Our touch lab needs a soft bionic finger that can feel texture and stiffness. It goes on our own test rig, and we'll build about 20 a year ourselves, for our benches and two partner groups. It should curl like a human finger, at least 55° in all, within 2 s, and press on a sample with 1 N at about 40° of curl. I'd like to see contact changes of 0.05 N. Samples are rough and dusty, so no electronics or wires inside the finger, and whatever wears at the tip must come off with hand tools. For a separate set of tests it should also swing sideways at the root by 35°, one way is enough. The two motions never run together.

The rig's front clamp is a 16 mm round bore, 10 mm long. The tip must reach at least 95 mm beyond it and fit a 22 mm wide sample slot. Behind it there's a rear upright with a blank clamp that we cut to suit, and between them a miniature rail whose little cradle takes two M2 screws 8 mm apart. Everything must fit in 350 mm end to end and weigh under 60 g, because the stage carries it. Dry indoor lab, room temperature.

Supply is 5 V, 1 A at most, and please budget 1.25 W in running. The logger offers 3.3 V and I2C, plus a serial port. I'd like parts and shop time to stay under 600 euros a finger, with no expensive tooling. Nobody will hang weights on it.

## Design

**Where the feeling happens**

The ban on wires in the finger decides the layout. A force sensor in the tip would be the most direct, but its leads would cross every bending place. I could read the drive's motor current instead, but friction in a small gearbox hides a light touch. So the finger is pulled by a tendon and I measure the tendon's tension outside the finger. Whatever the tip meets changes that tension.

Finger, sensor and drive then lie on one line. A hobby servo with a drum would be shorter, but it draws current for as long as it holds a pose, which is a poor use of 1.25 W. A miniature linear actuator with a self-locking screw holds with the motor off. I choose a bought 5 V unit with 11 mm stroke, 25 N, 5 mm/s and its own encoder and driver.

**A finger that is its own spring**

Pinned finger bones need pins and return springs at each joint, and 20 fingers a year make that a lot of fitting. A cast silicone finger needs a mould and squirms sideways. I take one laser-sintered PA12 tube, 16 mm across to suit the clamp and 118 mm long. Notches cut in turn from palm and back leave a wavy web on each flank, which bends and springs back. There are 11 palm notches in groups of five, three and three, so the root zone bends most.

The notches are 2.2 mm wide at 7.25 mm pitch on each side, so the webs are 7.25/2 − 2.2 = 1.4 mm thick. The tendon runs 6 mm to the palm side of the axis. The bore is a trapezoid, narrow at the back, because there the tendon's lever on the webs is longest and they need width. Where the straight part of a palm notch ends, the two webs are 12.3 mm wide together and the lever is 6.8 mm. At 8 N, my estimate for full curl, that gives 8 × 6.8 / (12.3 × 1.425²/6) = 13 MPa. The round notch ends raise it to an estimated 20 MPa, about where this nylon stops springing back fully.

So the curl needs a hard stop that spares the webs. A 3 mm boss round the tendon stands in each palm notch. The printed gaps add up to 6 × 0.5 + 5 × 1.05 = 8.25 mm, and at 7.5 mm from the axis they shut at 8.25/7.5 = 1.10 rad, or 63°. With some give in the webs I count on 65°. Further pull goes through the bosses. I draw the finger at a 30° curl, which about 3.5 N should hold, but it is printed straight, on its flank, so that the webs bend within the layers.

**What the tendon has to pull**

A 1 N press acts about 90 mm from the first palm notch. It takes 1 × 90/6.8 = 13 N, plus an estimated 5 N to hold 40°: 18 N before friction. The controller ends a pull there, the actuator is rated at 25 N and its driver cuts out at 30 N.

Curling by 65° takes 7.5 mm of rod, counting the give of webs and tendon. The other 3.5 mm of stroke are 2 mm of slack, in which the sensor is zeroed, and 1.5 mm of reserve as the tendons settle. At 5 mm/s the curl takes 1.5 s.

**Swinging sideways without a second motor**

A second actuator would add cost and mass for a motion that never runs with the first. I put an upright leaf in the root, 0.8 mm thick, 8 mm high and 29.8 mm long, and cut two notches right round the tube. For these tests the tendon is re-rigged through a channel in the flank and stopped by a ferrule. Bent evenly to 45°, the leaf strains by 0.4 × 0.785/29.8 = 1.05%, under the 1.2% I allow, but where the ring between the notches hangs on it I expect about 1.3%. That is too much, so before release these two notches must be made narrower, to shut just past 35°, where it would be about 1.3 × 35/45 = 1.0%. Its far end sits in a fork that reaches forward into the bore, which gives it that length without a longer root.

The same leaf would buckle under the palm tendon: π²EI/L² is about 6 N with E = 1700 MPa, against 18 N. So a 3 mm stainless pin locks collar, ring and land in line for the curling tests. It needs 27.5 mm to come out, and the sensor never comes nearer than 35 mm to the root.

Rolling the finger by 90° in its clamp would bring the flank channel to the sensor's line. But then its own weight would bend the leaf down by an estimated 20°, and from rest it might swing only about 25°. So the finger stays unrolled and swings level, with the leaf on edge under the weight. A guide, printed in one with the collar, reaches 26 mm back beside the pin's way, and an eye at its end leads the flank tendon across to the sensor's line. In the curling tests the palm tendon runs straight through the same eye.

**A tension cell that comes apart**

A catalogue inline cell would, I expect, take a large share of the 600 euros, so I make one from three turned pieces of aluminium 7075. A front plate pulls on the centre boss of a 0.4 mm diaphragm, and a rear cup holds its rim. At 20 N a simple strip sum gives 20/(π × 5.6) × 1.15 × 6/0.4² = 49 MPa, far below yield, and the full plate has a little less. A foil bridge lies on the flat back, and a small board with a 24-bit converter sits behind it, so the weak signal travels only millimetres.

The plate slips on a stub, and one cone-point screw draws it home and holds it against the pull. Slackening that screw frees the front tendon without disturbing the gauge. Two M2 holes in the cup take the rig's cradle.

**Tip, ends and leads**

The soft tip is a cast polyurethane cap, 0.5 mm under the finger's diameter, so it grips by stretch and pulls off by hand. A simple cavity and core make it. The tendon turns up by 40° in the nose, and its aluminium anchor sits in a pocket that opens on the upper side, under the cap and clear of the pad.

Both tendons are 0.5 mm coated steel rope. The rear one ends in a crimped loop through a stainless eye on the actuator's rod. The actuator takes 5 V and serial through a socket under its case, and the sensor takes 3.3 V and I2C through one in its side.

**Putting it together**

Blow the powder out of the tube, ream the pin's hole and push the pin in. Thread the anchored tendon from tip to root and on through the guide's eye, and fit the cap. Bond gauge and board into the spring body, thread the tendons through plate and cup, crimp on their ferrules, and close the sensor. Screw the eye into the actuator's rod, mount all three units, crimp the rear loop through the eye, then slide the actuator until the finger is just straight with the rod 2 mm from its outer end. To change the front tendon, take the plate off, snip its ferrule, pull the cap and push the tendon out with its anchor.

**Check against the brief**

- Curl of 55° in 2 s: the time is met, 1.5 s from straight at rated speed. The angle is 63° by the gaps as designed, but to be tested: if every gap prints 0.1 mm small, 11 × 0.1/7.5 = 0.15 rad, or 8°, is lost.
- 1 N press at 40°: missed. The sum takes the whole 18 N that the controller allows and leaves nothing for friction in the channel. The notch roots also reach an estimated 24 MPa, and above about 0.4 N they may keep a little set. The tube is a wear part, and its life is to be tested. Before release the controller's limit must rise to the actuator's rated 25 N, which leaves 25 − 18 = 7 N for friction. Webs and stops must be worked out anew to keep the notch roots under 20 MPa at that pull, which may cost some curl but must leave 55° even if the gaps print 0.1 mm small, and the channel's friction and the current have to be measured there.
- 0.05 N contact change: missed by estimate. It moves the tension by at most about 0.05 × 13 = 0.7 N, which the cell should see, but friction in the curved channel, which dust through the open notches can raise, is likely to hide it. At the 15% I take below for as much turning, it is 0.15 × 5 = 0.75 N even in a light touch at 40°. So the channel needs a slicker lining, or the controller must work the rod to and fro to free the tendon, and the smallest change seen has to be measured with dust in the notches.
- Sideways 35°: to be tested. The gaps alone give 2 × 2.8/8 = 0.70 rad, or 40°, and I expect 45°. Bending the leaf by 35°, or 0.61 rad, takes 1700 × 8 × 0.8³/12 × 0.61/29.8 = 12 N mm, which is 2.7 N at 4.5 mm, the tendon's distance from the leaf in the ring. The tendon turns by about 20° at each end of the guide, which adds an estimated 15% and makes it 3.1 N. The guide's friction and the swing are to be tested with the narrower notches. With the pin out the leaf is easily broken by hand, so the pull is limited to 4 N.
- Clamp and reach: met. The collar is at least 11.1 mm long and the tip stands 109 mm beyond the clamp.
- 22 mm slot: met, about 18.4 mm over the stretched cap.
- 350 mm overall: met, 312 mm with the finger straight.
- 60 g: met by estimate at 50 g, of which the actuator is 23 g. To be weighed.
- 5 V, 1 A, 1.25 W: 0.25 A at work makes 1.25 W, with an expected 0.5 A at a start. To be tested.
- No electronics in the finger, tip changed with hand tools, cradle: met, with only mechanical parts inside, a cap that pulls off by hand and two M2 holes 8 mm apart.
- 600 euros: not costed. The one-piece print, the single actuator for both motions and the home-made cell serve it. Parts and shop time have to be priced and added up before release, with the cap's simple cavity and core, the only mould needed.

One limit remains: a tendon can't push, so a load toward the palm simply folds the finger.

The new webs and stops, the narrower root notches and any channel lining needed before release aren't in the model yet: it still has what is described above, and the 18 N limit.

design.py (build123d, millimetres) builds the pieces and their assembly, and ends with product, the parts list, where each made piece names the folder of its shop programs. Its other words: bodies: what moves as one, the first standing still; joins: how the copies of a body hold; joints: a tree, each at 0 in the pose drawn; after: joints that move first; holds_by: the pair that keeps a setting, or hand, or load; couples: gears, screws, belts and cables; cables: drawn only; order: each copy with the way it comes from, and how far; show: about six seconds of the product at work; stands: false if it is held, hung or bolted down; mounted: what a wall, door or bench holds; set: formed after fitting; comes_out: pulls right out; flexes: a piece that bends as the hinge; hosted: borne by the machine named in part_of; part_of: the larger machine; in_place: wound, tied or threaded where it sits; yearly: how many are made in a year; spec: the ratings, loads, sizes and flows of such a product; drives: what moves each axis; tools: tool points with their payload.

FILE: design.py
"""Soft bionic tactile finger: notched nylon finger, inline tension sensor and miniature servo linear actuator on one tendon."""

from math import cos, degrees, radians, sin, sqrt

from build123d import *


# ---------------------------------------------------------------- finger; s runs along its spine from the root
finger_d = 16
finger_len = 118
nose_s = finger_len - finger_d / 2
tendon_d = 0.5
tendon_arm = 6  # from the spine to the tendon
channel_d, funnel_d = 1.4, 2.2
# The bore narrows toward the back, so that the webs are widest where the tendon's lever on them is longest
bore_palm_w, bore_back_w, bore_palm_z, bore_back_z, bore_r, bore_end = 10.6, 1.2, -4.4, 2.6, 0.5, 103.5
# The finger is printed straight; about 3.5 N on the tendon hold it in this curve
curve_start, curve_r, curve_angle = 27.25, 145, 30
curve_end = curve_start + curve_r * radians(curve_angle)
full_bend = 65
curl_s = 54
notch_w, notch_pitch = 2.2, 7.25
notch_past = 0.8
palm_floor_r, back_floor_r = 60, 14.5  # a notch's floor is hollow, so that the webs grow longer toward the bore
zones = {"MCP": (curve_start, 5), "PIP": (64, 3), "DIP": (86.25, 3)}  # first palm notch, count; back notches lie between them
# A boss round the tendon shuts each palm notch at the full bend and takes all further tension past the webs
stop_d, end_gap, inner_gap = 3, 0.5, 1.05  # as printed; a zone's end notches serve one web, the others two
side_notch_s = 12.5
ring_s = side_notch_s + notch_pitch / 2
side_flare, flare_y = 0.3, 3  # on the far side the root notches open out, so that they shut at 45 degrees
leaf_t, leaf_h, leaf_z, leaf_blend, leaf_start, leaf_end = 0.8, 8, 1, 1.2, 0.8, 30.6
hollow_near, hollow_far, hollow_h, hollow_end = -1.5, 2.7, 10.8, 24
fork_wall, fork_gap, fork_play, tie_len, tie_blend = 0.8, 0.8, 0.6, 0.8, 2
lock_y, lock_d, lock_len, lock_play = -4, 3, 26, 0.02
band_tight, band_len = 0.03, 2  # under its head the lock pin is tight in the collar, and pulls out with about 30 N
head_d, head_len, head_neck_d, head_neck_len = 4, 1.5, 2.8, 0.6  # tweezers take it by a groove
flank_seat_s, flank_seat_len, flank_seat_w = 23.5, 2.4, 2.2  # takes a ferrule when a tendon is rigged for the sideways bend
ring_arm = 4.5  # in the ring the flank channel lies further in, so that its tendon follows the leaf and bends it evenly
guide_d, guide_len, guide_eye_len = 15.2, 26, 2  # behind the collar, an eye leads the flank tendon across to the sensor's line
guide_arm_y, guide_eye_y, guide_z = -2, 2.5, -3  # the guide's edges, clear of the lock pin's way and of the palm tendon
cap_wall, cap_len = 1, 24
cap_grip = 0.5  # the cap is so much smaller than the finger, and pulls off to change the tendon
anchor_d, anchor_len, anchor_pocket_d = 2.5, 4, 2.7
rise_s, rise_r, rise_angle = 102.5, 7, 40  # the tendon turns up in the nose, so that its pocket opens on the back, clear of the pad
escape_d, escape_s, escape_z = 4.5, 102.5, -1.6
wire_hole_d, wire_mouth_d = 0.7, 1.1

# ---------------------------------------------------------------- tension sensor; x from its front face
sensor_x = 40.5
sensor_d, cup_d, sensor_len, sensor_edge = 15.4, 15, 20.5, 0.3
plate_t, sensor_gap, ring_len = 4, 0.2, 7.2
cup_len = sensor_len - plate_t - sensor_gap - ring_len
stub_d, stub_play, stub_edge = 5.4, 0.03, 0.2
dimple_d, dimple_draw = 1.6, 0.1  # the dimple lies so far behind the plate's screw, whose cone draws the plate home
grub_d, grub_pitch, grub_len, grub_tip_d, grub_key, grub_key_depth = 2, 0.4, 5, 0.5, 0.9, 1.5  # ISO 4027 M2x5
boss_d, diaphragm_x, diaphragm_t, cavity_d = 5.6, 5.2, 0.4, 10.2
gauge_x = diaphragm_x + diaphragm_t
spigot_d, spigot_len, cup_screw_x, cup_screw_angles = 13.4, 4.8, 2.1, (-60, 60)
cup_back = 2.3
cradle_d, cradle_pitch, cradle_z = 2, 0.4, 4  # two M2 holes take the rig's cradle and the clip of the sensor's lead
ferrule_d, ferrule_len, ferrule_hole_d, ferrule_web = 1.8, 2, 2, 0.8
stub_len, ferrule_room = plate_t + sensor_gap - ferrule_web, 2.6
dimple_x = dimple_draw - sensor_gap - plate_t / 2
gauge_t, gauge_margin = 0.1, 0.1
board_t, sensor_board_d, board_play = 0.8, 11.6, 0.2
tab_w, tab_y, tab_r = 7.4, 6.5, 0.5  # the tab clocks the board and carries a JST SUR 4-way socket
slot_w, slot_y = tab_w + board_play, 5.4  # the socket's mouth stands just proud of the slot's floor
gauge_pads = ((-1.95, -3.65), (-0.65, -4.1), (0.65, -4.1), (1.95, -3.65))  # z, y of the bridge's four wires
small_d, small_pitch, small_clear = 1.6, 0.35, 1.7  # M1.6
flush_len, flush_head_d, flush_head_h, sink_d = 2.5, 2.4, 0.5, 2.6  # JCIS 10-70 countersunk

# ---------------------------------------------------------------- actuator; x from the front face of its case
actuator_x = 130
front_w, front_h, front_len = 9, 11, 23
rear_w, rear_h, actuator_len = 10.5, 13, 63
case_r, step_r, root_r = 1, 0.4, 0.3
collar_d, collar_len, sleeve_depth = 5.8, 1.5, 4
rod_d, rod_out, rod_edge = 4.5, 17.4, 0.2
rod_len, rod_room, rod_tap_depth = 32, 21, 6
plug_w, plug_h, plug_depth, plug_x = 5.1, 2.9, 3, 59.5  # for a JST SH 4-way plug, under the case
pin_size, pin_pitch, pin_off = 0.3, 1, 0.5  # the pins stand off centre, which keys the plug
eye_d, eye_t, eye_edge, eye_bore, eye_chamfer = 8, 4, 0.2, 4, 0.5
neck_d, neck_x, flat_x = 5, 5.8, 3.8
eye_stud_d, eye_stud_pitch, eye_stud_len = 3, 0.5, 4.5  # M3
eye_x = -rod_out - neck_x
loop_r, loop_x = 2.75, -4  # the loop that ends the rear tendon, from the eye's centre
loop_angle, loop_bend_r, loop_legs, loop_tail = 45, 1.5, 0.6, 0.5  # its legs close in to the sleeve
crimp_w, crimp_h, crimp_len = 1.9, 1.3, 3
crimp_x = loop_x - (loop_r + loop_bend_r - (loop_bend_r + loop_legs / 2) * cos(radians(loop_angle))) / sin(radians(loop_angle))
stroke, slack = 11, 2
draw = 0.115  # mm of rod a degree of bend, with the give of webs and tendon

fit = 0.05  # play of spigots and slides, taken off the inner piece
lead_in = 0.3
relief_w, relief_cut = 1, 0.7  # width of a thread's relief, and how far it lies under the thread's diameter


def spine_angle(s, bent=True):
    """How far the finger has turned toward the palm at s."""
    return degrees((min(max(s, curve_start), curve_end) - curve_start) / curve_r) if bent else 0


def spine(s, up=0, bent=True):
    """x and z of the point that lies up from the spine at s."""
    if not bent:
        return (-s, up)
    a, beyond = radians(spine_angle(s)), max(s - curve_end, 0)
    return (-min(s, curve_start) - (curve_r + up) * sin(a) - beyond * cos(a), (curve_r + up) * cos(a) - curve_r - beyond * sin(a))


def station(s, up=0, bent=True):
    """The frame at s: x toward the root, z toward the finger's back."""
    x, z = spine(s, up, bent)
    return Location((x, 0, z), (0, -spine_angle(s, bent), 0))


def across(s, up=0, bent=True):
    """The finger's cross-section plane at s; its normal points to the root."""
    return Plane(station(s, up, bent) * Plane.YZ.location)


def spine_path(s0, s1):
    stops = [s0, *(s for s in (curve_start, curve_end) if s0 < s < s1), s1]
    with BuildLine(Plane.XZ) as path:
        for a, b in zip(stops, stops[1:]):
            if curve_start <= a < curve_end:
                ThreePointArc(spine(a), spine((a + b) / 2), spine(b))
            else:
                Line(spine(a), spine(b))
    return path.line


def half_section(*corners):
    """The half section of a round piece, from corners (x, diameter)."""
    with BuildSketch() as section:
        with BuildLine():
            Polyline(*[(x, d / 2) for x, d in corners], close=True)
        make_face()
    return section.sketch


def ring_section(x0, x1, bore, d):
    return half_section((x0, bore), (x1, bore), (x1, d), (x0, d))


def facing(point, way):
    """A plane on a surface, for a hole that goes in against way."""
    return Plane(point, z_dir=way)


def radial(angle):
    """The direction square to the tendon at that angle from the far side."""
    return Vector(0, cos(radians(angle)), sin(radians(angle)))


def strand(section, s0, s1, bent):
    """A bar of that section which follows the spine."""
    with BuildPart() as bar:
        with BuildSketch(across(s0, 0, bent)):
            add(section)
        if bent:
            sweep(path=spine_path(s0, s1))
        else:
            extrude(amount=s0 - s1)
    return bar.part


def tube_section():
    with BuildSketch() as section:
        Circle(finger_d / 2)
    return section.sketch


def channel_section():
    with BuildSketch() as section, Locations((0, -tendon_arm)):
        Circle(channel_d / 2)
    return section.sketch


def bore_section():
    with BuildSketch() as section:
        Polygon((-bore_palm_w / 2, bore_palm_z), (bore_palm_w / 2, bore_palm_z), (bore_back_w / 2, bore_back_z), (-bore_back_w / 2, bore_back_z), align=None)
        fillet(section.vertices(), bore_r)
    return section.sketch


def notch(floor_r):
    """The room of a back notch."""
    centre = sqrt(floor_r**2 - (finger_d / 2) ** 2) - notch_past
    floor = centre - floor_r
    with BuildPart() as room:
        with BuildSketch(Plane.XZ):
            with BuildLine():
                Polyline((-notch_w / 2, floor), (-notch_w / 2, centre), (notch_w / 2, centre), (notch_w / 2, floor))
                CenterArc((0, floor), notch_w / 2, 180, 180)
            make_face()
        revolve(axis=Axis((0, 0, centre), (1, 0, 0)))
    return room.part


def leaf_room():
    """The room on each side of the leaf: wide where it swings, and narrow in the fork that holds its far end."""
    with BuildSketch() as room:
        for side, wall in ((-1, hollow_near), (1, hollow_far)):
            face, cheek = side * leaf_t / 2, side * (leaf_t / 2 + fork_gap)
            foot, head = -leaf_start - leaf_blend, -leaf_end + leaf_blend
            with BuildLine():
                Line((head, face), (foot, face))
                EllipticalCenterArc((foot, (face + wall) / 2), leaf_blend, abs(wall - face) / 2, start_angle=-90, arc_size=180)
                Polyline((foot, wall), (-hollow_end + fork_gap, wall), (-hollow_end, cheek), (head, cheek))
                EllipticalCenterArc((head, (face + cheek) / 2), leaf_blend, fork_gap / 2, start_angle=90, arc_size=180)
            make_face()
    return room.sketch


def rise_end(bent=True):
    """The floor of the anchor's pocket; x points back along the tendon."""
    return station(rise_s, rise_r - tendon_arm, bent) * Rot(0, rise_angle, 0) * Pos(0, 0, -rise_r)


def finger_tube(bent):
    """Guide, root, three bending zones and nose, in one print."""
    land_end, tie_h = curve_start - notch_w / 2, (hollow_h - leaf_h) / 2
    fork_w, fork_end = leaf_t + 2 * (fork_gap + fork_wall), leaf_end + fork_wall
    with BuildPart() as tube:
        add(strand(tube_section(), 0, nose_s, bent))
        chamfer(tube.faces().sort_by(Axis.X)[-1].edges(), lead_in)
        nose = across(nose_s, 0, bent)
        with BuildSketch(Plane(station(nose_s, 0, bent))):
            Circle(finger_d / 2)
            Rectangle(finger_d, finger_d, align=(Align.MAX, Align.MIN), mode=Mode.INTERSECT)
        revolve(axis=Axis(nose.origin, nose.z_dir))
        add(strand(bore_section(), land_end, bore_end, bent), mode=Mode.SUBTRACT)
        # palm and back notches in turn leave a wavy web on each flank
        for first, count in zones.values():
            with Locations(*[station(first + k * notch_pitch, 0, bent) * Rot(180, 0, 0) for k in range(count)]):
                add(notch(palm_floor_r), mode=Mode.SUBTRACT)
            with Locations(*[station(first + (k + 0.5) * notch_pitch, 0, bent) for k in range(count - 1)]):
                add(notch(back_floor_r), mode=Mode.SUBTRACT)
            # the stops; in the curve, their gaps are partly shut
            for k in range(count):
                gap = (end_gap if k in (0, count - 1) else inner_gap) * (1 - bent * curve_angle / full_bend)
                with BuildSketch(across(first + k * notch_pitch, -tendon_arm, bent).offset(notch_w / 2)):
                    Circle(stop_d / 2)
                extrude(amount=gap - notch_w)
        # a fork stands forward from the root's land into the bore, clear of the first web
        with BuildSketch(Plane.YZ.offset(-land_end)), Locations((0, leaf_z)):
            RectangleRounded(fork_w + 2 * fork_play, hollow_h, fork_play)
        extrude(amount=land_end - fork_end, mode=Mode.SUBTRACT)
        with BuildSketch(Plane.YZ.offset(-land_end)), Locations((0, leaf_z)):
            Rectangle(fork_w, leaf_h)
        extrude(amount=land_end - fork_end)
        # two notches run right round the root
        wall = [(notch_w / 2, -finger_d / 2), (notch_w / 2, flare_y), (notch_w / 2 + side_flare, finger_d / 2)]
        with BuildSketch(), Locations((-ring_s, 0)), GridLocations(notch_pitch, 0, 2, 1):
            Polygon(*wall, *[(-x, y) for x, y in reversed(wall)], align=None)
        extrude(amount=finger_d, both=True, mode=Mode.SUBTRACT)
        # an upright leaf runs from the collar's end to the fork; slots over and under it let the powder out
        with Locations((0, 0, leaf_z)):
            Box(hollow_end, leaf_t, leaf_h, align=(Align.MAX, Align.CENTER, Align.CENTER))
        with BuildSketch(Plane.XY.offset(leaf_z)):
            add(leaf_room())
        extrude(amount=leaf_h / 2, both=True, mode=Mode.SUBTRACT)
        with BuildSketch(Plane.YZ), Locations(((hollow_near + hollow_far) / 2, leaf_z)), GridLocations(0, leaf_h + tie_h, 1, 2):
            Rectangle(hollow_far - hollow_near, tie_h)
        extrude(amount=-land_end, mode=Mode.SUBTRACT)
        # the ring between the notches hangs on the leaf's edges
        with BuildSketch(Plane.XZ), Locations((-ring_s, leaf_z)):
            Rectangle(tie_len + 2 * tie_blend, hollow_h)
            with GridLocations(tie_len + 2 * tie_blend, hollow_h, 2, 2):
                Ellipse(tie_blend, tie_h, mode=Mode.SUBTRACT)
        extrude(amount=leaf_t / 2, both=True)
        # the lock pin's hole runs through collar, ring and land
        with Locations(facing((0, lock_y, 0), (1, 0, 0))):
            CounterSinkHole(lock_d / 2, lock_d / 2 + lead_in, curve_start, 90)
        # the palm channel, its rise in the nose and the anchor's pocket
        add(strand(channel_section(), 0, rise_s, bent), mode=Mode.SUBTRACT)
        with BuildSketch(across(rise_s, 0, bent)):
            add(channel_section())
        revolve(axis=Axis(station(rise_s, rise_r - tendon_arm, bent).position, (0, 1, 0)), revolution_arc=rise_angle, mode=Mode.SUBTRACT)
        with BuildSketch(Plane(rise_end(bent) * Plane.YZ.location)):
            Circle(anchor_pocket_d / 2)
        extrude(amount=-finger_d, mode=Mode.SUBTRACT)
        # powder leaves the bore by a hole over the pocket
        with BuildSketch(Plane(station(escape_s, escape_z, bent) * Rot(0, rise_angle, 0) * Plane.YZ.location)):
            Circle(escape_d / 2)
        extrude(amount=-finger_len / 4, mode=Mode.SUBTRACT)
        with Locations(facing((0, 0, -tendon_arm), (1, 0, 0))):
            CounterSinkHole(channel_d / 2, funnel_d / 2, funnel_d, 90)
        # the flank channel and its seat
        with Locations(facing((0, tendon_arm, 0), (1, 0, 0))):
            CounterSinkHole(channel_d / 2, funnel_d / 2, side_notch_s, 90)
        for s0, s1, arm in ((side_notch_s, side_notch_s + notch_pitch, ring_arm), (side_notch_s + notch_pitch, flank_seat_s, tendon_arm)):
            with BuildSketch(Plane.YZ.offset(-s0)), Locations((arm, 0)):
                Circle(channel_d / 2)
            extrude(amount=s0 - s1, mode=Mode.SUBTRACT)
        with Locations((-flank_seat_s, tendon_arm - flank_seat_w / 2, 0)):
            Box(flank_seat_len, finger_d, flank_seat_w, align=(Align.CENTER, Align.MIN, Align.CENTER), mode=Mode.SUBTRACT)
        # the guide behind the root: an arm, and an eye on the sensor's line
        for edge_y, length in ((guide_arm_y, guide_len), (guide_eye_y, guide_eye_len)):
            with BuildSketch(Plane.YZ.offset(guide_len)):
                Circle(guide_d / 2)
                with Locations((edge_y, guide_z)):
                    Rectangle(finger_d, finger_d, align=(Align.MAX, Align.MAX), mode=Mode.INTERSECT)
            extrude(amount=-length)
        with Locations(facing((guide_len - guide_eye_len, 0, -tendon_arm), (-1, 0, 0))):
            CounterSinkHole(channel_d / 2, funnel_d / 2, guide_eye_len, 90)
    return tube.part


def make_finger_tube():
    return finger_tube(bent=True)


def make_lock_pin():
    """It holds the root straight while the palm tendon works, and is taken out for the sideways bend."""
    shank, band = lock_d - lock_play, lock_d + band_tight
    with BuildPart() as pin:
        revolve(half_section((head_len, 0), (head_len, head_d), (0, head_d), (0, band), (-band_len, band), (-band_len - lead_in, shank),
                             (lead_in - lock_len, shank), (-lock_len, shank - 2 * lead_in), (-lock_len, 0)), Axis.X)
        revolve(ring_section((head_len - head_neck_len) / 2, (head_len + head_neck_len) / 2, head_neck_d, head_d), Axis.X, mode=Mode.SUBTRACT)
    return pin.part


def make_cap():
    """Its origin is the centre of the round nose."""
    inner, outer = (finger_d - cap_grip) / 2, finger_d / 2 + cap_wall
    rim = cap_len - outer
    with BuildPart() as cap:
        with BuildSketch() as section:
            with BuildLine():
                Polyline((0, inner), (rim, inner), (rim, outer), (0, outer))
                CenterArc((0, 0), outer, 90, 90)
                Line((-outer, 0), (-inner, 0))
                CenterArc((0, 0), inner, 90, 90)
            make_face()
            fillet(section.vertices().group_by(Axis.X)[-1].sort_by(Axis.Y)[-1], cap_wall / 2)
        revolve(axis=Axis.X)
    return cap.part


def make_tendon_anchor():
    with BuildPart() as anchor:
        revolve(ring_section(-anchor_len, 0, wire_hole_d, anchor_d), Axis.X)
        chamfer(anchor.edges().filter_by(GeomType.CIRCLE).group_by(SortBy.RADIUS)[-1], lead_in / 2)
        with Locations(facing((0, 0, 0), (1, 0, 0))):
            CounterSinkHole(wire_hole_d / 2, wire_mouth_d / 2, anchor_len, 90)
    return anchor.part


def make_ferrule():
    with BuildPart() as ferrule:
        revolve(ring_section(0, ferrule_len, tendon_d, ferrule_d), Axis.X)
    return ferrule.part


def make_sensor_plate():
    """It seats on the end of the spring body's stub, which sets the gap in which it works. Slacken its screw, and it comes off with the front tendon."""
    with BuildPart() as plate:
        revolve(ring_section(0, plate_t, wire_hole_d, sensor_d), Axis.X)
        chamfer(plate.edges().filter_by(GeomType.CIRCLE).group_by(SortBy.RADIUS)[-1], sensor_edge)
        with Locations(facing((plate_t, 0, 0), (1, 0, 0))):
            CounterSinkHole(stub_d / 2, stub_d / 2 + stub_edge, plate_t - ferrule_web, 90)
        with Locations(facing((0, 0, 0), (-1, 0, 0))):
            CounterSinkHole(wire_hole_d / 2, wire_mouth_d / 2, ferrule_web, 90)
        with Locations(facing((plate_t / 2, sensor_d / 2, 0), (0, 1, 0))):
            Hole(grub_d / 2, sensor_d / 2)
    return plate.part


def make_spring_body():
    """A ring, a diaphragm and a centre boss: 20 N strain the diaphragm by about 0.05%, to 43 MPa. The gauge lies on its flat back."""
    end, stub = ring_len + spigot_len, stub_d - stub_play
    with BuildPart() as body:
        revolve(ring_section(0, ring_len, 0, sensor_d), Axis.X)
        chamfer(body.edges().filter_by(GeomType.CIRCLE).group_by(SortBy.RADIUS)[-1], sensor_edge)
        revolve(half_section((ring_len, 0), (ring_len, spigot_d - fit), (end - lead_in, spigot_d - fit), (end, spigot_d - fit - 2 * lead_in), (end, 0)), Axis.X)
        revolve(ring_section(gauge_x, end, 0, cavity_d), Axis.X, mode=Mode.SUBTRACT)
        revolve(ring_section(0, diaphragm_x, boss_d, cavity_d), Axis.X, mode=Mode.SUBTRACT)
        # the stub that carries the plate, with room for the ferrule and a dimple for the screw
        revolve(half_section((0, 0), (0, stub), (stub_edge - stub_len, stub), (-stub_len, stub - 2 * stub_edge), (-stub_len, 0)), Axis.X)
        with Locations(facing((-stub_len, 0, 0), (-1, 0, 0))):
            Hole(ferrule_hole_d / 2, ferrule_room)
        with Locations(facing((dimple_x, stub / 2, 0), (0, 1, 0))):
            Cone(0, dimple_d / 2, dimple_d / 2, align=(Align.CENTER, Align.CENTER, Align.MAX), mode=Mode.SUBTRACT)
        # the board's seat, and the slot for its tab
        revolve(ring_section(end - board_t, end, 0, sensor_board_d + board_play), Axis.X, mode=Mode.SUBTRACT)
        with Locations((end, sensor_d / 2, 0)):
            Box(2 * board_t, sensor_d, slot_w, mode=Mode.SUBTRACT)
        with Locations(*[facing(Vector(ring_len + cup_screw_x, 0, 0) + radial(a) * spigot_d / 2, radial(a)) for a in cup_screw_angles]):
            Hole(small_d / 2, flush_len)
    return body.part


def make_bridge_gauge():
    with BuildPart() as gauge:
        revolve(ring_section(0, gauge_t, 0, cavity_d - 2 * gauge_margin), Axis.X)
    return gauge.part


def make_sensor_board():
    with BuildPart() as board:
        with BuildSketch() as outline:
            Circle(sensor_board_d / 2)
            Rectangle(tab_w, tab_y, align=(Align.CENTER, Align.MIN))
            fillet(outline.vertices().filter_by_position(Axis.Y, tab_y / 2, tab_y), tab_r)
        extrude(amount=board_t)
    return board.part


def make_sensor_cup():
    """The slot in its far side is open at both ends: the cup goes on over the plugged lead, and the plug can be gripped."""
    with BuildPart() as cup:
        revolve(ring_section(0, cup_len, wire_hole_d, cup_d), Axis.X)
        chamfer(cup.edges().filter_by(GeomType.CIRCLE).group_by(SortBy.RADIUS)[-1], sensor_edge)
        revolve(ring_section(0, cup_len - cup_back, 0, spigot_d), Axis.X, mode=Mode.SUBTRACT)
        revolve(ring_section(0, cup_len - ferrule_web, 0, ferrule_hole_d), Axis.X, mode=Mode.SUBTRACT)
        with Locations(facing((cup_len, 0, 0), (1, 0, 0))):
            CounterSinkHole(wire_hole_d / 2, wire_mouth_d / 2, ferrule_web, 90)
        with Locations((0, slot_y, 0)):
            Box(cup_len, cup_d, slot_w, align=(Align.MIN, Align.MIN, Align.CENTER), mode=Mode.SUBTRACT)
        with Locations(*[facing(Vector(cup_screw_x, 0, 0) + radial(a) * cup_d / 2, radial(a)) for a in cup_screw_angles]):
            CounterSinkHole(small_clear / 2, sink_d / 2, flush_len, 90)
        with Locations(*[facing((cup_len, 0, z), (1, 0, 0)) for z in (-cradle_z, cradle_z)]):
            Hole(cradle_d / 2, cup_back)
    return cup.part


def make_rod_eye():
    """A ring on a short neck and a stud; its origin is the ring's centre."""
    end = neck_x + eye_stud_len
    with BuildPart() as eye:
        with BuildSketch(Plane.XZ):
            Circle(eye_d / 2)
        extrude(amount=eye_t / 2, both=True)
        fillet(eye.edges().filter_by(GeomType.CIRCLE), eye_edge)
        revolve(half_section((0, 0), (0, neck_d), (neck_x - lead_in, neck_d), (neck_x, neck_d - 2 * lead_in), (neck_x, eye_stud_d), (end - lead_in, eye_stud_d),
                             (end, eye_stud_d - 2 * lead_in), (end, 0)), Axis.X)
        revolve(ring_section(neck_x, neck_x + relief_w, eye_stud_d - relief_cut, eye_stud_d), Axis.X, mode=Mode.SUBTRACT)
        with Locations((flat_x - eye_d, eye_t / 2 + eye_d / 2, 0), (flat_x - eye_d, -eye_t / 2 - eye_d / 2, 0)):
            Box(2 * eye_d, eye_d, 2 * eye_d, mode=Mode.SUBTRACT)
        with Locations(*[facing((0, side * eye_t / 2, 0), (0, side, 0)) for side in (-1, 1)]):
            CounterSinkHole(eye_bore / 2, eye_bore / 2 + eye_chamfer, eye_t, 90)
    return eye.part


def make_tendon_ring():
    """The rear tendon's end: out of the sleeve, through the eye and back; its origin is the eye's centre."""
    a = radians(loop_angle)
    leg, tail = (crimp_x, loop_legs / 2), (crimp_x - crimp_len - loop_tail, loop_legs / 2)
    turn = (crimp_x + loop_bend_r * sin(a), loop_legs / 2 + loop_bend_r * (1 - cos(a)))
    arc = (loop_x - loop_r * sin(a), loop_r * cos(a))
    with BuildPart() as loop:
        with BuildLine() as path:
            Line(tail, leg)
            RadiusArc(leg, turn, -loop_bend_r)
            Line(turn, arc)
            RadiusArc(arc, (loop_x + loop_r, 0), loop_r)
        with BuildSketch(Plane((*tail, 0), z_dir=(1, 0, 0))):
            Circle(tendon_d / 2)
        sweep(path=path.line)
        mirror(about=Plane.XZ)
    return loop.part


def make_loop_sleeve():
    """As crimped on both legs of the loop."""
    with BuildPart() as sleeve:
        with BuildSketch(Plane.YZ):
            SlotOverall(crimp_w, crimp_h)
            with GridLocations(loop_legs, 0, 2, 1):
                Circle(tendon_d / 2, mode=Mode.SUBTRACT)
        extrude(amount=-crimp_len)
    return sleeve.part


def make_actuator_case():
    """It holds motor, gears, greased lead screw, encoder and driver."""
    with BuildPart() as case:
        with BuildSketch(Plane.YZ.offset(front_len)):
            RectangleRounded(rear_w, rear_h, case_r)
        extrude(amount=actuator_len - front_len)
        fillet(case.faces().sort_by(Axis.X)[0].edges(), step_r)
        with BuildSketch(Plane.YZ):
            RectangleRounded(front_w, front_h, case_r)
        extrude(amount=front_len)
        fillet(case.faces().filter_by(Axis.X).sort_by(Axis.X)[1].inner_wires()[0].edges(), root_r)
        with Locations(facing((0, 0, 0), (-1, 0, 0))):
            CounterBoreHole(rod_d / 2 + fit, collar_d / 2, sleeve_depth, rod_room)
        with BuildSketch(Plane.XY.offset(-rear_h / 2)), Locations((plug_x, 0)):
            Rectangle(plug_h, plug_w)
        extrude(amount=plug_depth, mode=Mode.SUBTRACT)
        with BuildSketch(Plane.XY.offset(plug_depth - rear_h / 2)), Locations((plug_x + pin_off, 0)), GridLocations(0, pin_pitch, 1, 4):
            Rectangle(pin_size, pin_size)
        extrude(amount=-plug_depth / 2)
    return case.part


def make_guide_sleeve():
    with BuildPart() as sleeve:
        revolve(ring_section(-collar_len, sleeve_depth, rod_d, collar_d), Axis.X)
        chamfer(sleeve.faces().sort_by(Axis.X)[0].outer_wire().edges(), rod_edge)
    return sleeve.part


def make_push_rod():
    with BuildPart() as rod:
        revolve(ring_section(0, rod_len, 0, rod_d - fit), Axis.X)
        chamfer(rod.edges().filter_by(GeomType.CIRCLE), rod_edge)
        with Locations(facing((0, 0, 0), (-1, 0, 0))):
            Hole(eye_stud_d / 2, rod_tap_depth)
    return rod.part


def make_flush_screw():
    with BuildPart() as screw:
        with BuildSketch(Plane.XZ):
            with BuildLine():
                Polyline((0, 0), (flush_head_d / 2, 0), (flush_head_d / 2, (flush_head_d - sink_d) / 2), (small_d / 2, -flush_head_h), (small_d / 2, -flush_len), (0, -flush_len), close=True)
            make_face()
        revolve(axis=Axis.Z)
        with PolarLocations(0, 2, angular_range=180):
            Box(1.3, 0.3, 2 * flush_head_h, mode=Mode.SUBTRACT)
    return screw.part


def make_plate_screw():
    """Its origin is the apex of its cone."""
    with BuildPart() as screw:
        top = grub_tip_d / 2 + grub_len
        revolve(half_section((grub_tip_d / 2, 0), (grub_tip_d / 2, grub_tip_d), (grub_d / 2, grub_d), (top, grub_d), (top, 0)), Axis.X)
        with BuildSketch(Plane.YZ.offset(top)):
            RegularPolygon(grub_key / 2, 6, major_radius=False)
        extrude(amount=-grub_key_depth, mode=Mode.SUBTRACT)
    return screw.part


# ---------------------------------------------------------------- places
spine_z = finger_d / 2 + cap_wall - spine(nose_s)[1]
line_z = spine_z - tendon_arm
finger = Location((0, 0, spine_z))
ring_x = plate_t + sensor_gap
cup_x = ring_x + ring_len
sensor_board_x = cup_x + spigot_len - board_t


def in_sensor(x=0, y=0, z=0):
    return Location((sensor_x + x, y, line_z + z))


def in_actuator(x=0, y=0, z=0):
    return Location((actuator_x + x, y, line_z + z))


if __name__ == "__main__":
    ferrule, flush_screw = make_ferrule(), make_flush_screw()
    assembly = Compound(children=[
        finger * make_finger_tube(),  # Finger tube-1
        finger * Pos(0, lock_y, 0) * make_lock_pin(),  # Lock pin-1
        finger * station(nose_s) * make_cap(),  # Cap-1
        finger * rise_end() * make_tendon_anchor(),  # Tendon anchor-1
        in_sensor() * make_sensor_plate(),  # Sensor plate-1
        in_sensor(plate_t / 2, (stub_d - stub_play - dimple_d) / 2 + dimple_draw) * Rot(0, 0, 90) * make_plate_screw(),  # Plate screw-1
        in_sensor(ring_x) * make_spring_body(),  # Spring body-1
        in_sensor(ring_x + gauge_x) * make_bridge_gauge(),  # Bridge gauge-1
        in_sensor(sensor_board_x + board_t) * Rot(0, -90, 0) * make_sensor_board(),  # Sensor board-1
        in_sensor(cup_x) * make_sensor_cup(),  # Sensor cup-1
        *[in_sensor(x) * ferrule for x in (ferrule_web, sensor_len - ferrule_web - ferrule_len)],  # Ferrule
        *[in_sensor(cup_x + cup_screw_x) * facing(radial(a) * cup_d / 2, radial(a)).location * flush_screw for a in cup_screw_angles],  # Flush screw
        in_actuator(eye_x) * make_tendon_ring(),  # Tendon ring-1
        in_actuator(eye_x + crimp_x) * make_loop_sleeve(),  # Loop sleeve-1
        in_actuator(eye_x) * make_rod_eye(),  # Rod eye-1
        in_actuator(-rod_out) * make_push_rod(),  # Push rod-1
        in_actuator() * make_guide_sleeve(),  # Guide sleeve-1
        in_actuator() * make_actuator_case(),  # Actuator case-1
    ])


def xyz(place):
    return list(place.position)


def tendon_point(body, s):
    return [body, xyz(finger * station(s, -tendon_arm)), list(across(s).z_dir)]


def thread(male, d, pitch, x0, x1):
    return {"male": male, "d": d, "pitch": pitch, "from": [x0, 0, 0], "to": [x1, 0, 0]}


def anchor_point(x):
    place = finger * rise_end() * Pos(x, 0, 0)
    return ["tip", xyz(place), list(Plane(place).x_dir)]


def put(*copies, way, far):
    return {"put": list(copies), "from": list(way), "travel": far}


straight, shut = -curve_angle * draw, (full_bend - curve_angle) * draw
# Before straight the tendon goes slack, and the sensor is zeroed there; past the full bend, the rest of the stroke takes up the tendons' settling
travel = [straight - slack, straight - slack + stroke]
ahead, behind = [-1, 0, 0], [1, 0, 0]
palm_notches = [first + k * notch_pitch for first, count in zones.values() for k in range(count)]
actuator = "miniature servo linear actuator 5 V, 11 mm stroke, 25 N, 5 mm/s, with linear encoder and overload cut-out"
sensor_metal = {"material": "aluminium 7075-T6", "finish": "grey anodised aluminium"}
stainless = {"material": "stainless steel 303", "finish": "stainless steel"}

product = {
    "name": "Soft bionic tactile finger",
    "yearly": 20,
    "pieces": {
        # Printed straight. The tendon bends it after fitting, and it springs back when that is let out
        "Finger tube": {"folder": "finger_tube", "material": "PA12", "finish": "#f6f6f0 plastic", "set": True},
        "Lock pin": {"folder": "lock_pin", **stainless},
        "Cap": {"folder": "cap", "material": "rubber", "finish": "#dde6ff plastic"},  # cast polyurethane rubber
        "Tendon anchor": {"folder": "tendon_anchor", "material": "aluminium 6061-T4", "finish": "aluminium"},  # soft enough to be swaged on the tendon
        "Sensor plate": {"folder": "sensor_plate", **sensor_metal,
                         "threads": [{"male": False, "d": grub_d, "pitch": grub_pitch, "from": [plate_t / 2, sensor_d / 2, 0], "to": [plate_t / 2, stub_d / 2, 0]}]},
        "Plate screw": {"bought": "cone point set screw ISO 4027 M2x5", "finish": "stainless steel", "material": "stainless steel 304", "grams": 0.08,
                        "threads": [thread(True, grub_d, grub_pitch, grub_d / 2, grub_tip_d / 2 + grub_len)]},
        "Spring body": {"folder": "spring_body", **sensor_metal},
        "Bridge gauge": {"bought": "foil diaphragm strain gauge, full bridge 350 ohm", "finish": "#c98a2b plastic", "material": "polyimide", "grams": 0.02},
        "Sensor board": {"folder": "sensor_board", "material": "FR4", "finish": "green plastic"},
        "Sensor cup": {"folder": "sensor_cup", **sensor_metal},
        "Ferrule": {"bought": "crimp stop sleeve for 0.5 mm wire rope", "finish": "copper", "material": "copper", "grams": 0.04},
        "Flush screw": {"bought": "countersunk micro screw JCIS 10-70 M1.6x2.5", "finish": "stainless steel", "material": "stainless steel 304", "grams": 0.04,
                        "threads": [{"male": True, "d": small_d, "pitch": small_pitch, "from": [0, 0, -flush_head_h], "to": [0, 0, -flush_len]}]},
        "Tendon ring": {"bought": "loop of coated steel wire rope 0.5", "finish": "#8e2a35 plastic", "material": "stainless steel 304", "grams": 0.03},
        "Loop sleeve": {"bought": "oval crimp loop sleeve for 0.5 mm wire rope", "finish": "nickel", "material": "copper", "grams": 0.05},
        "Rod eye": {"folder": "rod_eye", **stainless, "threads": [thread(True, eye_stud_d, eye_stud_pitch, neck_x, neck_x + eye_stud_len)]},
        "Push rod": {"bought": actuator, **stainless, "grams": 3.2, "threads": [thread(False, eye_stud_d, eye_stud_pitch, 0, rod_tap_depth)]},
        "Guide sleeve": {"bought": actuator, "material": "acetal (POM)", "finish": "black plastic", "grams": 0.1},
        "Actuator case": {"bought": actuator, "material": "aluminium 6061-T6", "finish": "dark grey anodised aluminium", "grams": 19.5},
    },
    "bodies": {
        "base": ["Actuator case-1", "Guide sleeve-1"],
        "knuckle": ["Finger tube-1"],  # its collar stays with the base, and its nose goes with the tip
        "lock": ["Lock pin-1"],
        "tip": ["Cap-1", "Tendon anchor-1"],
        "sensor": ["Sensor plate-1", "Plate screw-1", "Spring body-1", "Bridge gauge-1", "Sensor board-1", "Sensor cup-1", "Ferrule-1", "Ferrule-2", "Flush screw-1", "Flush screw-2"],
        "rod": ["Push rod-1", "Rod eye-1", "Tendon ring-1", "Loop sleeve-1"],
    },
    "joins": [
        ["Cap-1", "Finger tube-1", "press"],
        ["Bridge gauge-1", "Spring body-1", "glue"],
        ["Sensor board-1", "Spring body-1", "glue"],
        ["Tendon ring-1", "Rod eye-1", "linked"],
        ["Loop sleeve-1", "Tendon ring-1", "crimp"],
        # threadlocker; it also keeps the eye upright, within half a turn of its shoulder. The M1.6 screws come coated with it
        ["Rod eye-1", "Push rod-1", "glue"],
    ],
    "joints": [
        {"name": "pull", "type": "slide", "on": "base", "moves": "rod", "at": xyz(in_actuator()), "axis": behind, "range": travel},
        # the sensor rides on the test rig's miniature rail, between the two tendons
        {"name": "sensor slide", "type": "slide", "on": "base", "moves": "sensor", "at": xyz(in_sensor()), "axis": behind, "range": travel, "hosted": True},
        {"name": "sideways", "type": "hinge", "on": "base", "moves": "knuckle", "at": xyz(finger * station(ring_s)), "axis": [0, 0, -1], "range": [-35, 45],
         "flexes": "Finger tube-1", "after": {"lock": lock_len}},
        {"name": "lock", "type": "slide", "on": "knuckle", "moves": "lock", "at": xyz(finger * Pos(0, lock_y, 0)), "axis": behind, "range": [0, lock_len],
         "comes_out": True, "holds_by": ["Lock pin-1", "Finger tube-1"]},
        {"name": "curl", "type": "hinge", "on": "knuckle", "moves": "tip", "at": xyz(finger * station(curl_s)), "axis": [0, -1, 0],
         "range": [-curve_angle, full_bend - curve_angle], "flexes": "Finger tube-1"},
    ],
    "couples": [
        {"follows": "sensor slide", "drive": "pull", "ratio": 1, "cable": True},
        {"follows": "curl", "drive": "sensor slide", "ratio": 1 / draw, "cable": True},
    ],
    # The actuator's screw locks itself. The controller ends a pull when the sensor reads 18 N, or 4 N with the lock pin out; behind that, the driver cuts out at 30 N
    "drives": [{"joint": "pull", "by": ["Actuator case-1", "Push rod-1"], "rated": 25, "peak": 30, "speed": 5}],
    "tools": [{"on": "Cap-1", "at": xyz(finger * station(finger_len + cap_wall)), "payload_kg": 0.1}],
    # Rails: +5 V, 0.25 A at work and 0.5 A at a start, from the rig's regulated 1 A supply, whose switch is the stop; it comes with the serial pair to the keyed
    #   socket under the actuator (1 GND, 2 TX, 3 RX, 4 +5 V; 1 A a pin). Motor, encoder and their driver are inside the actuator.
    #   +3.3 V, 15 mA, comes with I2C from the rig's logger to the keyed socket in the sensor's far side (1 GND, 2 SCL, 3 SDA, 4 +3.3 V).
    # Bridge gauge: white, black, red and green wires to the sensor board's ADS122C04; they pass through the board as it is seated, and are soldered on its open side.
    # The first two cables are the tendons, 0.5 mm coated steel: tip anchor to sensor, and sensor to rod eye. The actuator is clamped where the finger is just straight with the rod 2 mm from its outer end
    "cables": [
        {"d": tendon_d, "finish": "#8e2a35 plastic", "through": [
            anchor_point(-anchor_len), anchor_point(0), *[tendon_point("tip" if s > curl_s else "knuckle", s) for s in (rise_s, *reversed(palm_notches))],
            tendon_point("base", side_notch_s), tendon_point("base", 0),
            ["sensor", xyz(in_sensor()), behind], ["sensor", xyz(in_sensor(ferrule_web + ferrule_len)), behind]]},
        {"d": tendon_d, "finish": "#8e2a35 plastic", "through": [
            ["sensor", xyz(in_sensor(sensor_len - ferrule_web - ferrule_len)), behind], ["sensor", xyz(in_sensor(sensor_len)), behind],
            ["rod", xyz(in_actuator(eye_x + crimp_x - crimp_len - loop_tail, loop_legs / 2)), behind]]},
        *[{"d": 0.2, "finish": f"{colour} plastic", "through": [["sensor", xyz(in_sensor(x, y, z)), behind] for x in (ring_x + gauge_x + gauge_t, sensor_board_x)]}
          for (z, y), colour in zip(gauge_pads, ("white", "black", "red", "green"))],
    ],
    # Each tendon is threaded through its plate or cup, and its ferrule crimped on, before that piece goes on; ferrules, anchor and loop sleeve are put alone here
    "order": [
        {"group": "sensor", "steps": [
            {"put": ["Spring body-1"]},
            put("Bridge gauge-1", way=behind, far=13),
            put("Sensor board-1", way=behind, far=5),
            put("Ferrule-1", way=ahead, far=5),
            put("Sensor plate-1", way=ahead, far=10),
            put("Plate screw-1", way=radial(0), far=8),
            put("Ferrule-2", way=behind, far=5),
            put("Sensor cup-1", way=behind, far=10),
            *[put(f"Flush screw-{k + 1}", way=radial(a), far=5) for k, a in enumerate(cup_screw_angles)]]},
        {"group": "finger", "steps": [
            {"put": ["Finger tube-1"]},
            put("Lock pin-1", way=behind, far=lock_len + 2),
            put("Tendon anchor-1", way=-Plane(rise_end()).x_dir, far=15),
            put("Cap-1", way=-across(nose_s).z_dir, far=26)]},
        {"put": ["Actuator case-1", "Guide sleeve-1", "Push rod-1"]},
        put("Rod eye-1", way=ahead, far=8),
        put("@sensor", way=(0, 0, 1), far=20),
        put("@finger", way=ahead, far=20),
        {"put": ["Tendon ring-1"], "in_place": "threaded"},
        put("Loop sleeve-1", way=ahead, far=5),
    ],
    "show": [
        {"move": {"pull": straight}, "seconds": 0.8},
        {"move": {"pull": straight + 40 * draw}, "seconds": 1},
        {"move": {"pull": shut}, "seconds": 0.6},
        {"move": {"pull": straight}, "seconds": 1.5},
        {"move": {"lock": lock_len}, "seconds": 0.4},
        {"move": {"sideways": 45}, "seconds": 0.7},
        {"move": {"sideways": 0}, "seconds": 0.6},
        {"move": {"lock": 0}, "seconds": 0.4},
        {"move": {"pull": 0}, "seconds": 0.7},
    ],
    "spec": {"grams": 50, "volts": 5, "watts": 1.25,
             "work": [{"drive": "pull", "by": "motor", "out": "sensor slide", "travel": stroke, "newtons": 18, "rated": 25}],
             "loads": [{"joint": "pull", "newtons": 20}]},
    "stands": False,
    # The rig's rear upright clamps the actuator, and its front upright the first 10 mm of the root collar
    "mounted": ["Finger tube-1", "Actuator case-1"],
    "part_of": "texture and stiffness test rig",
}
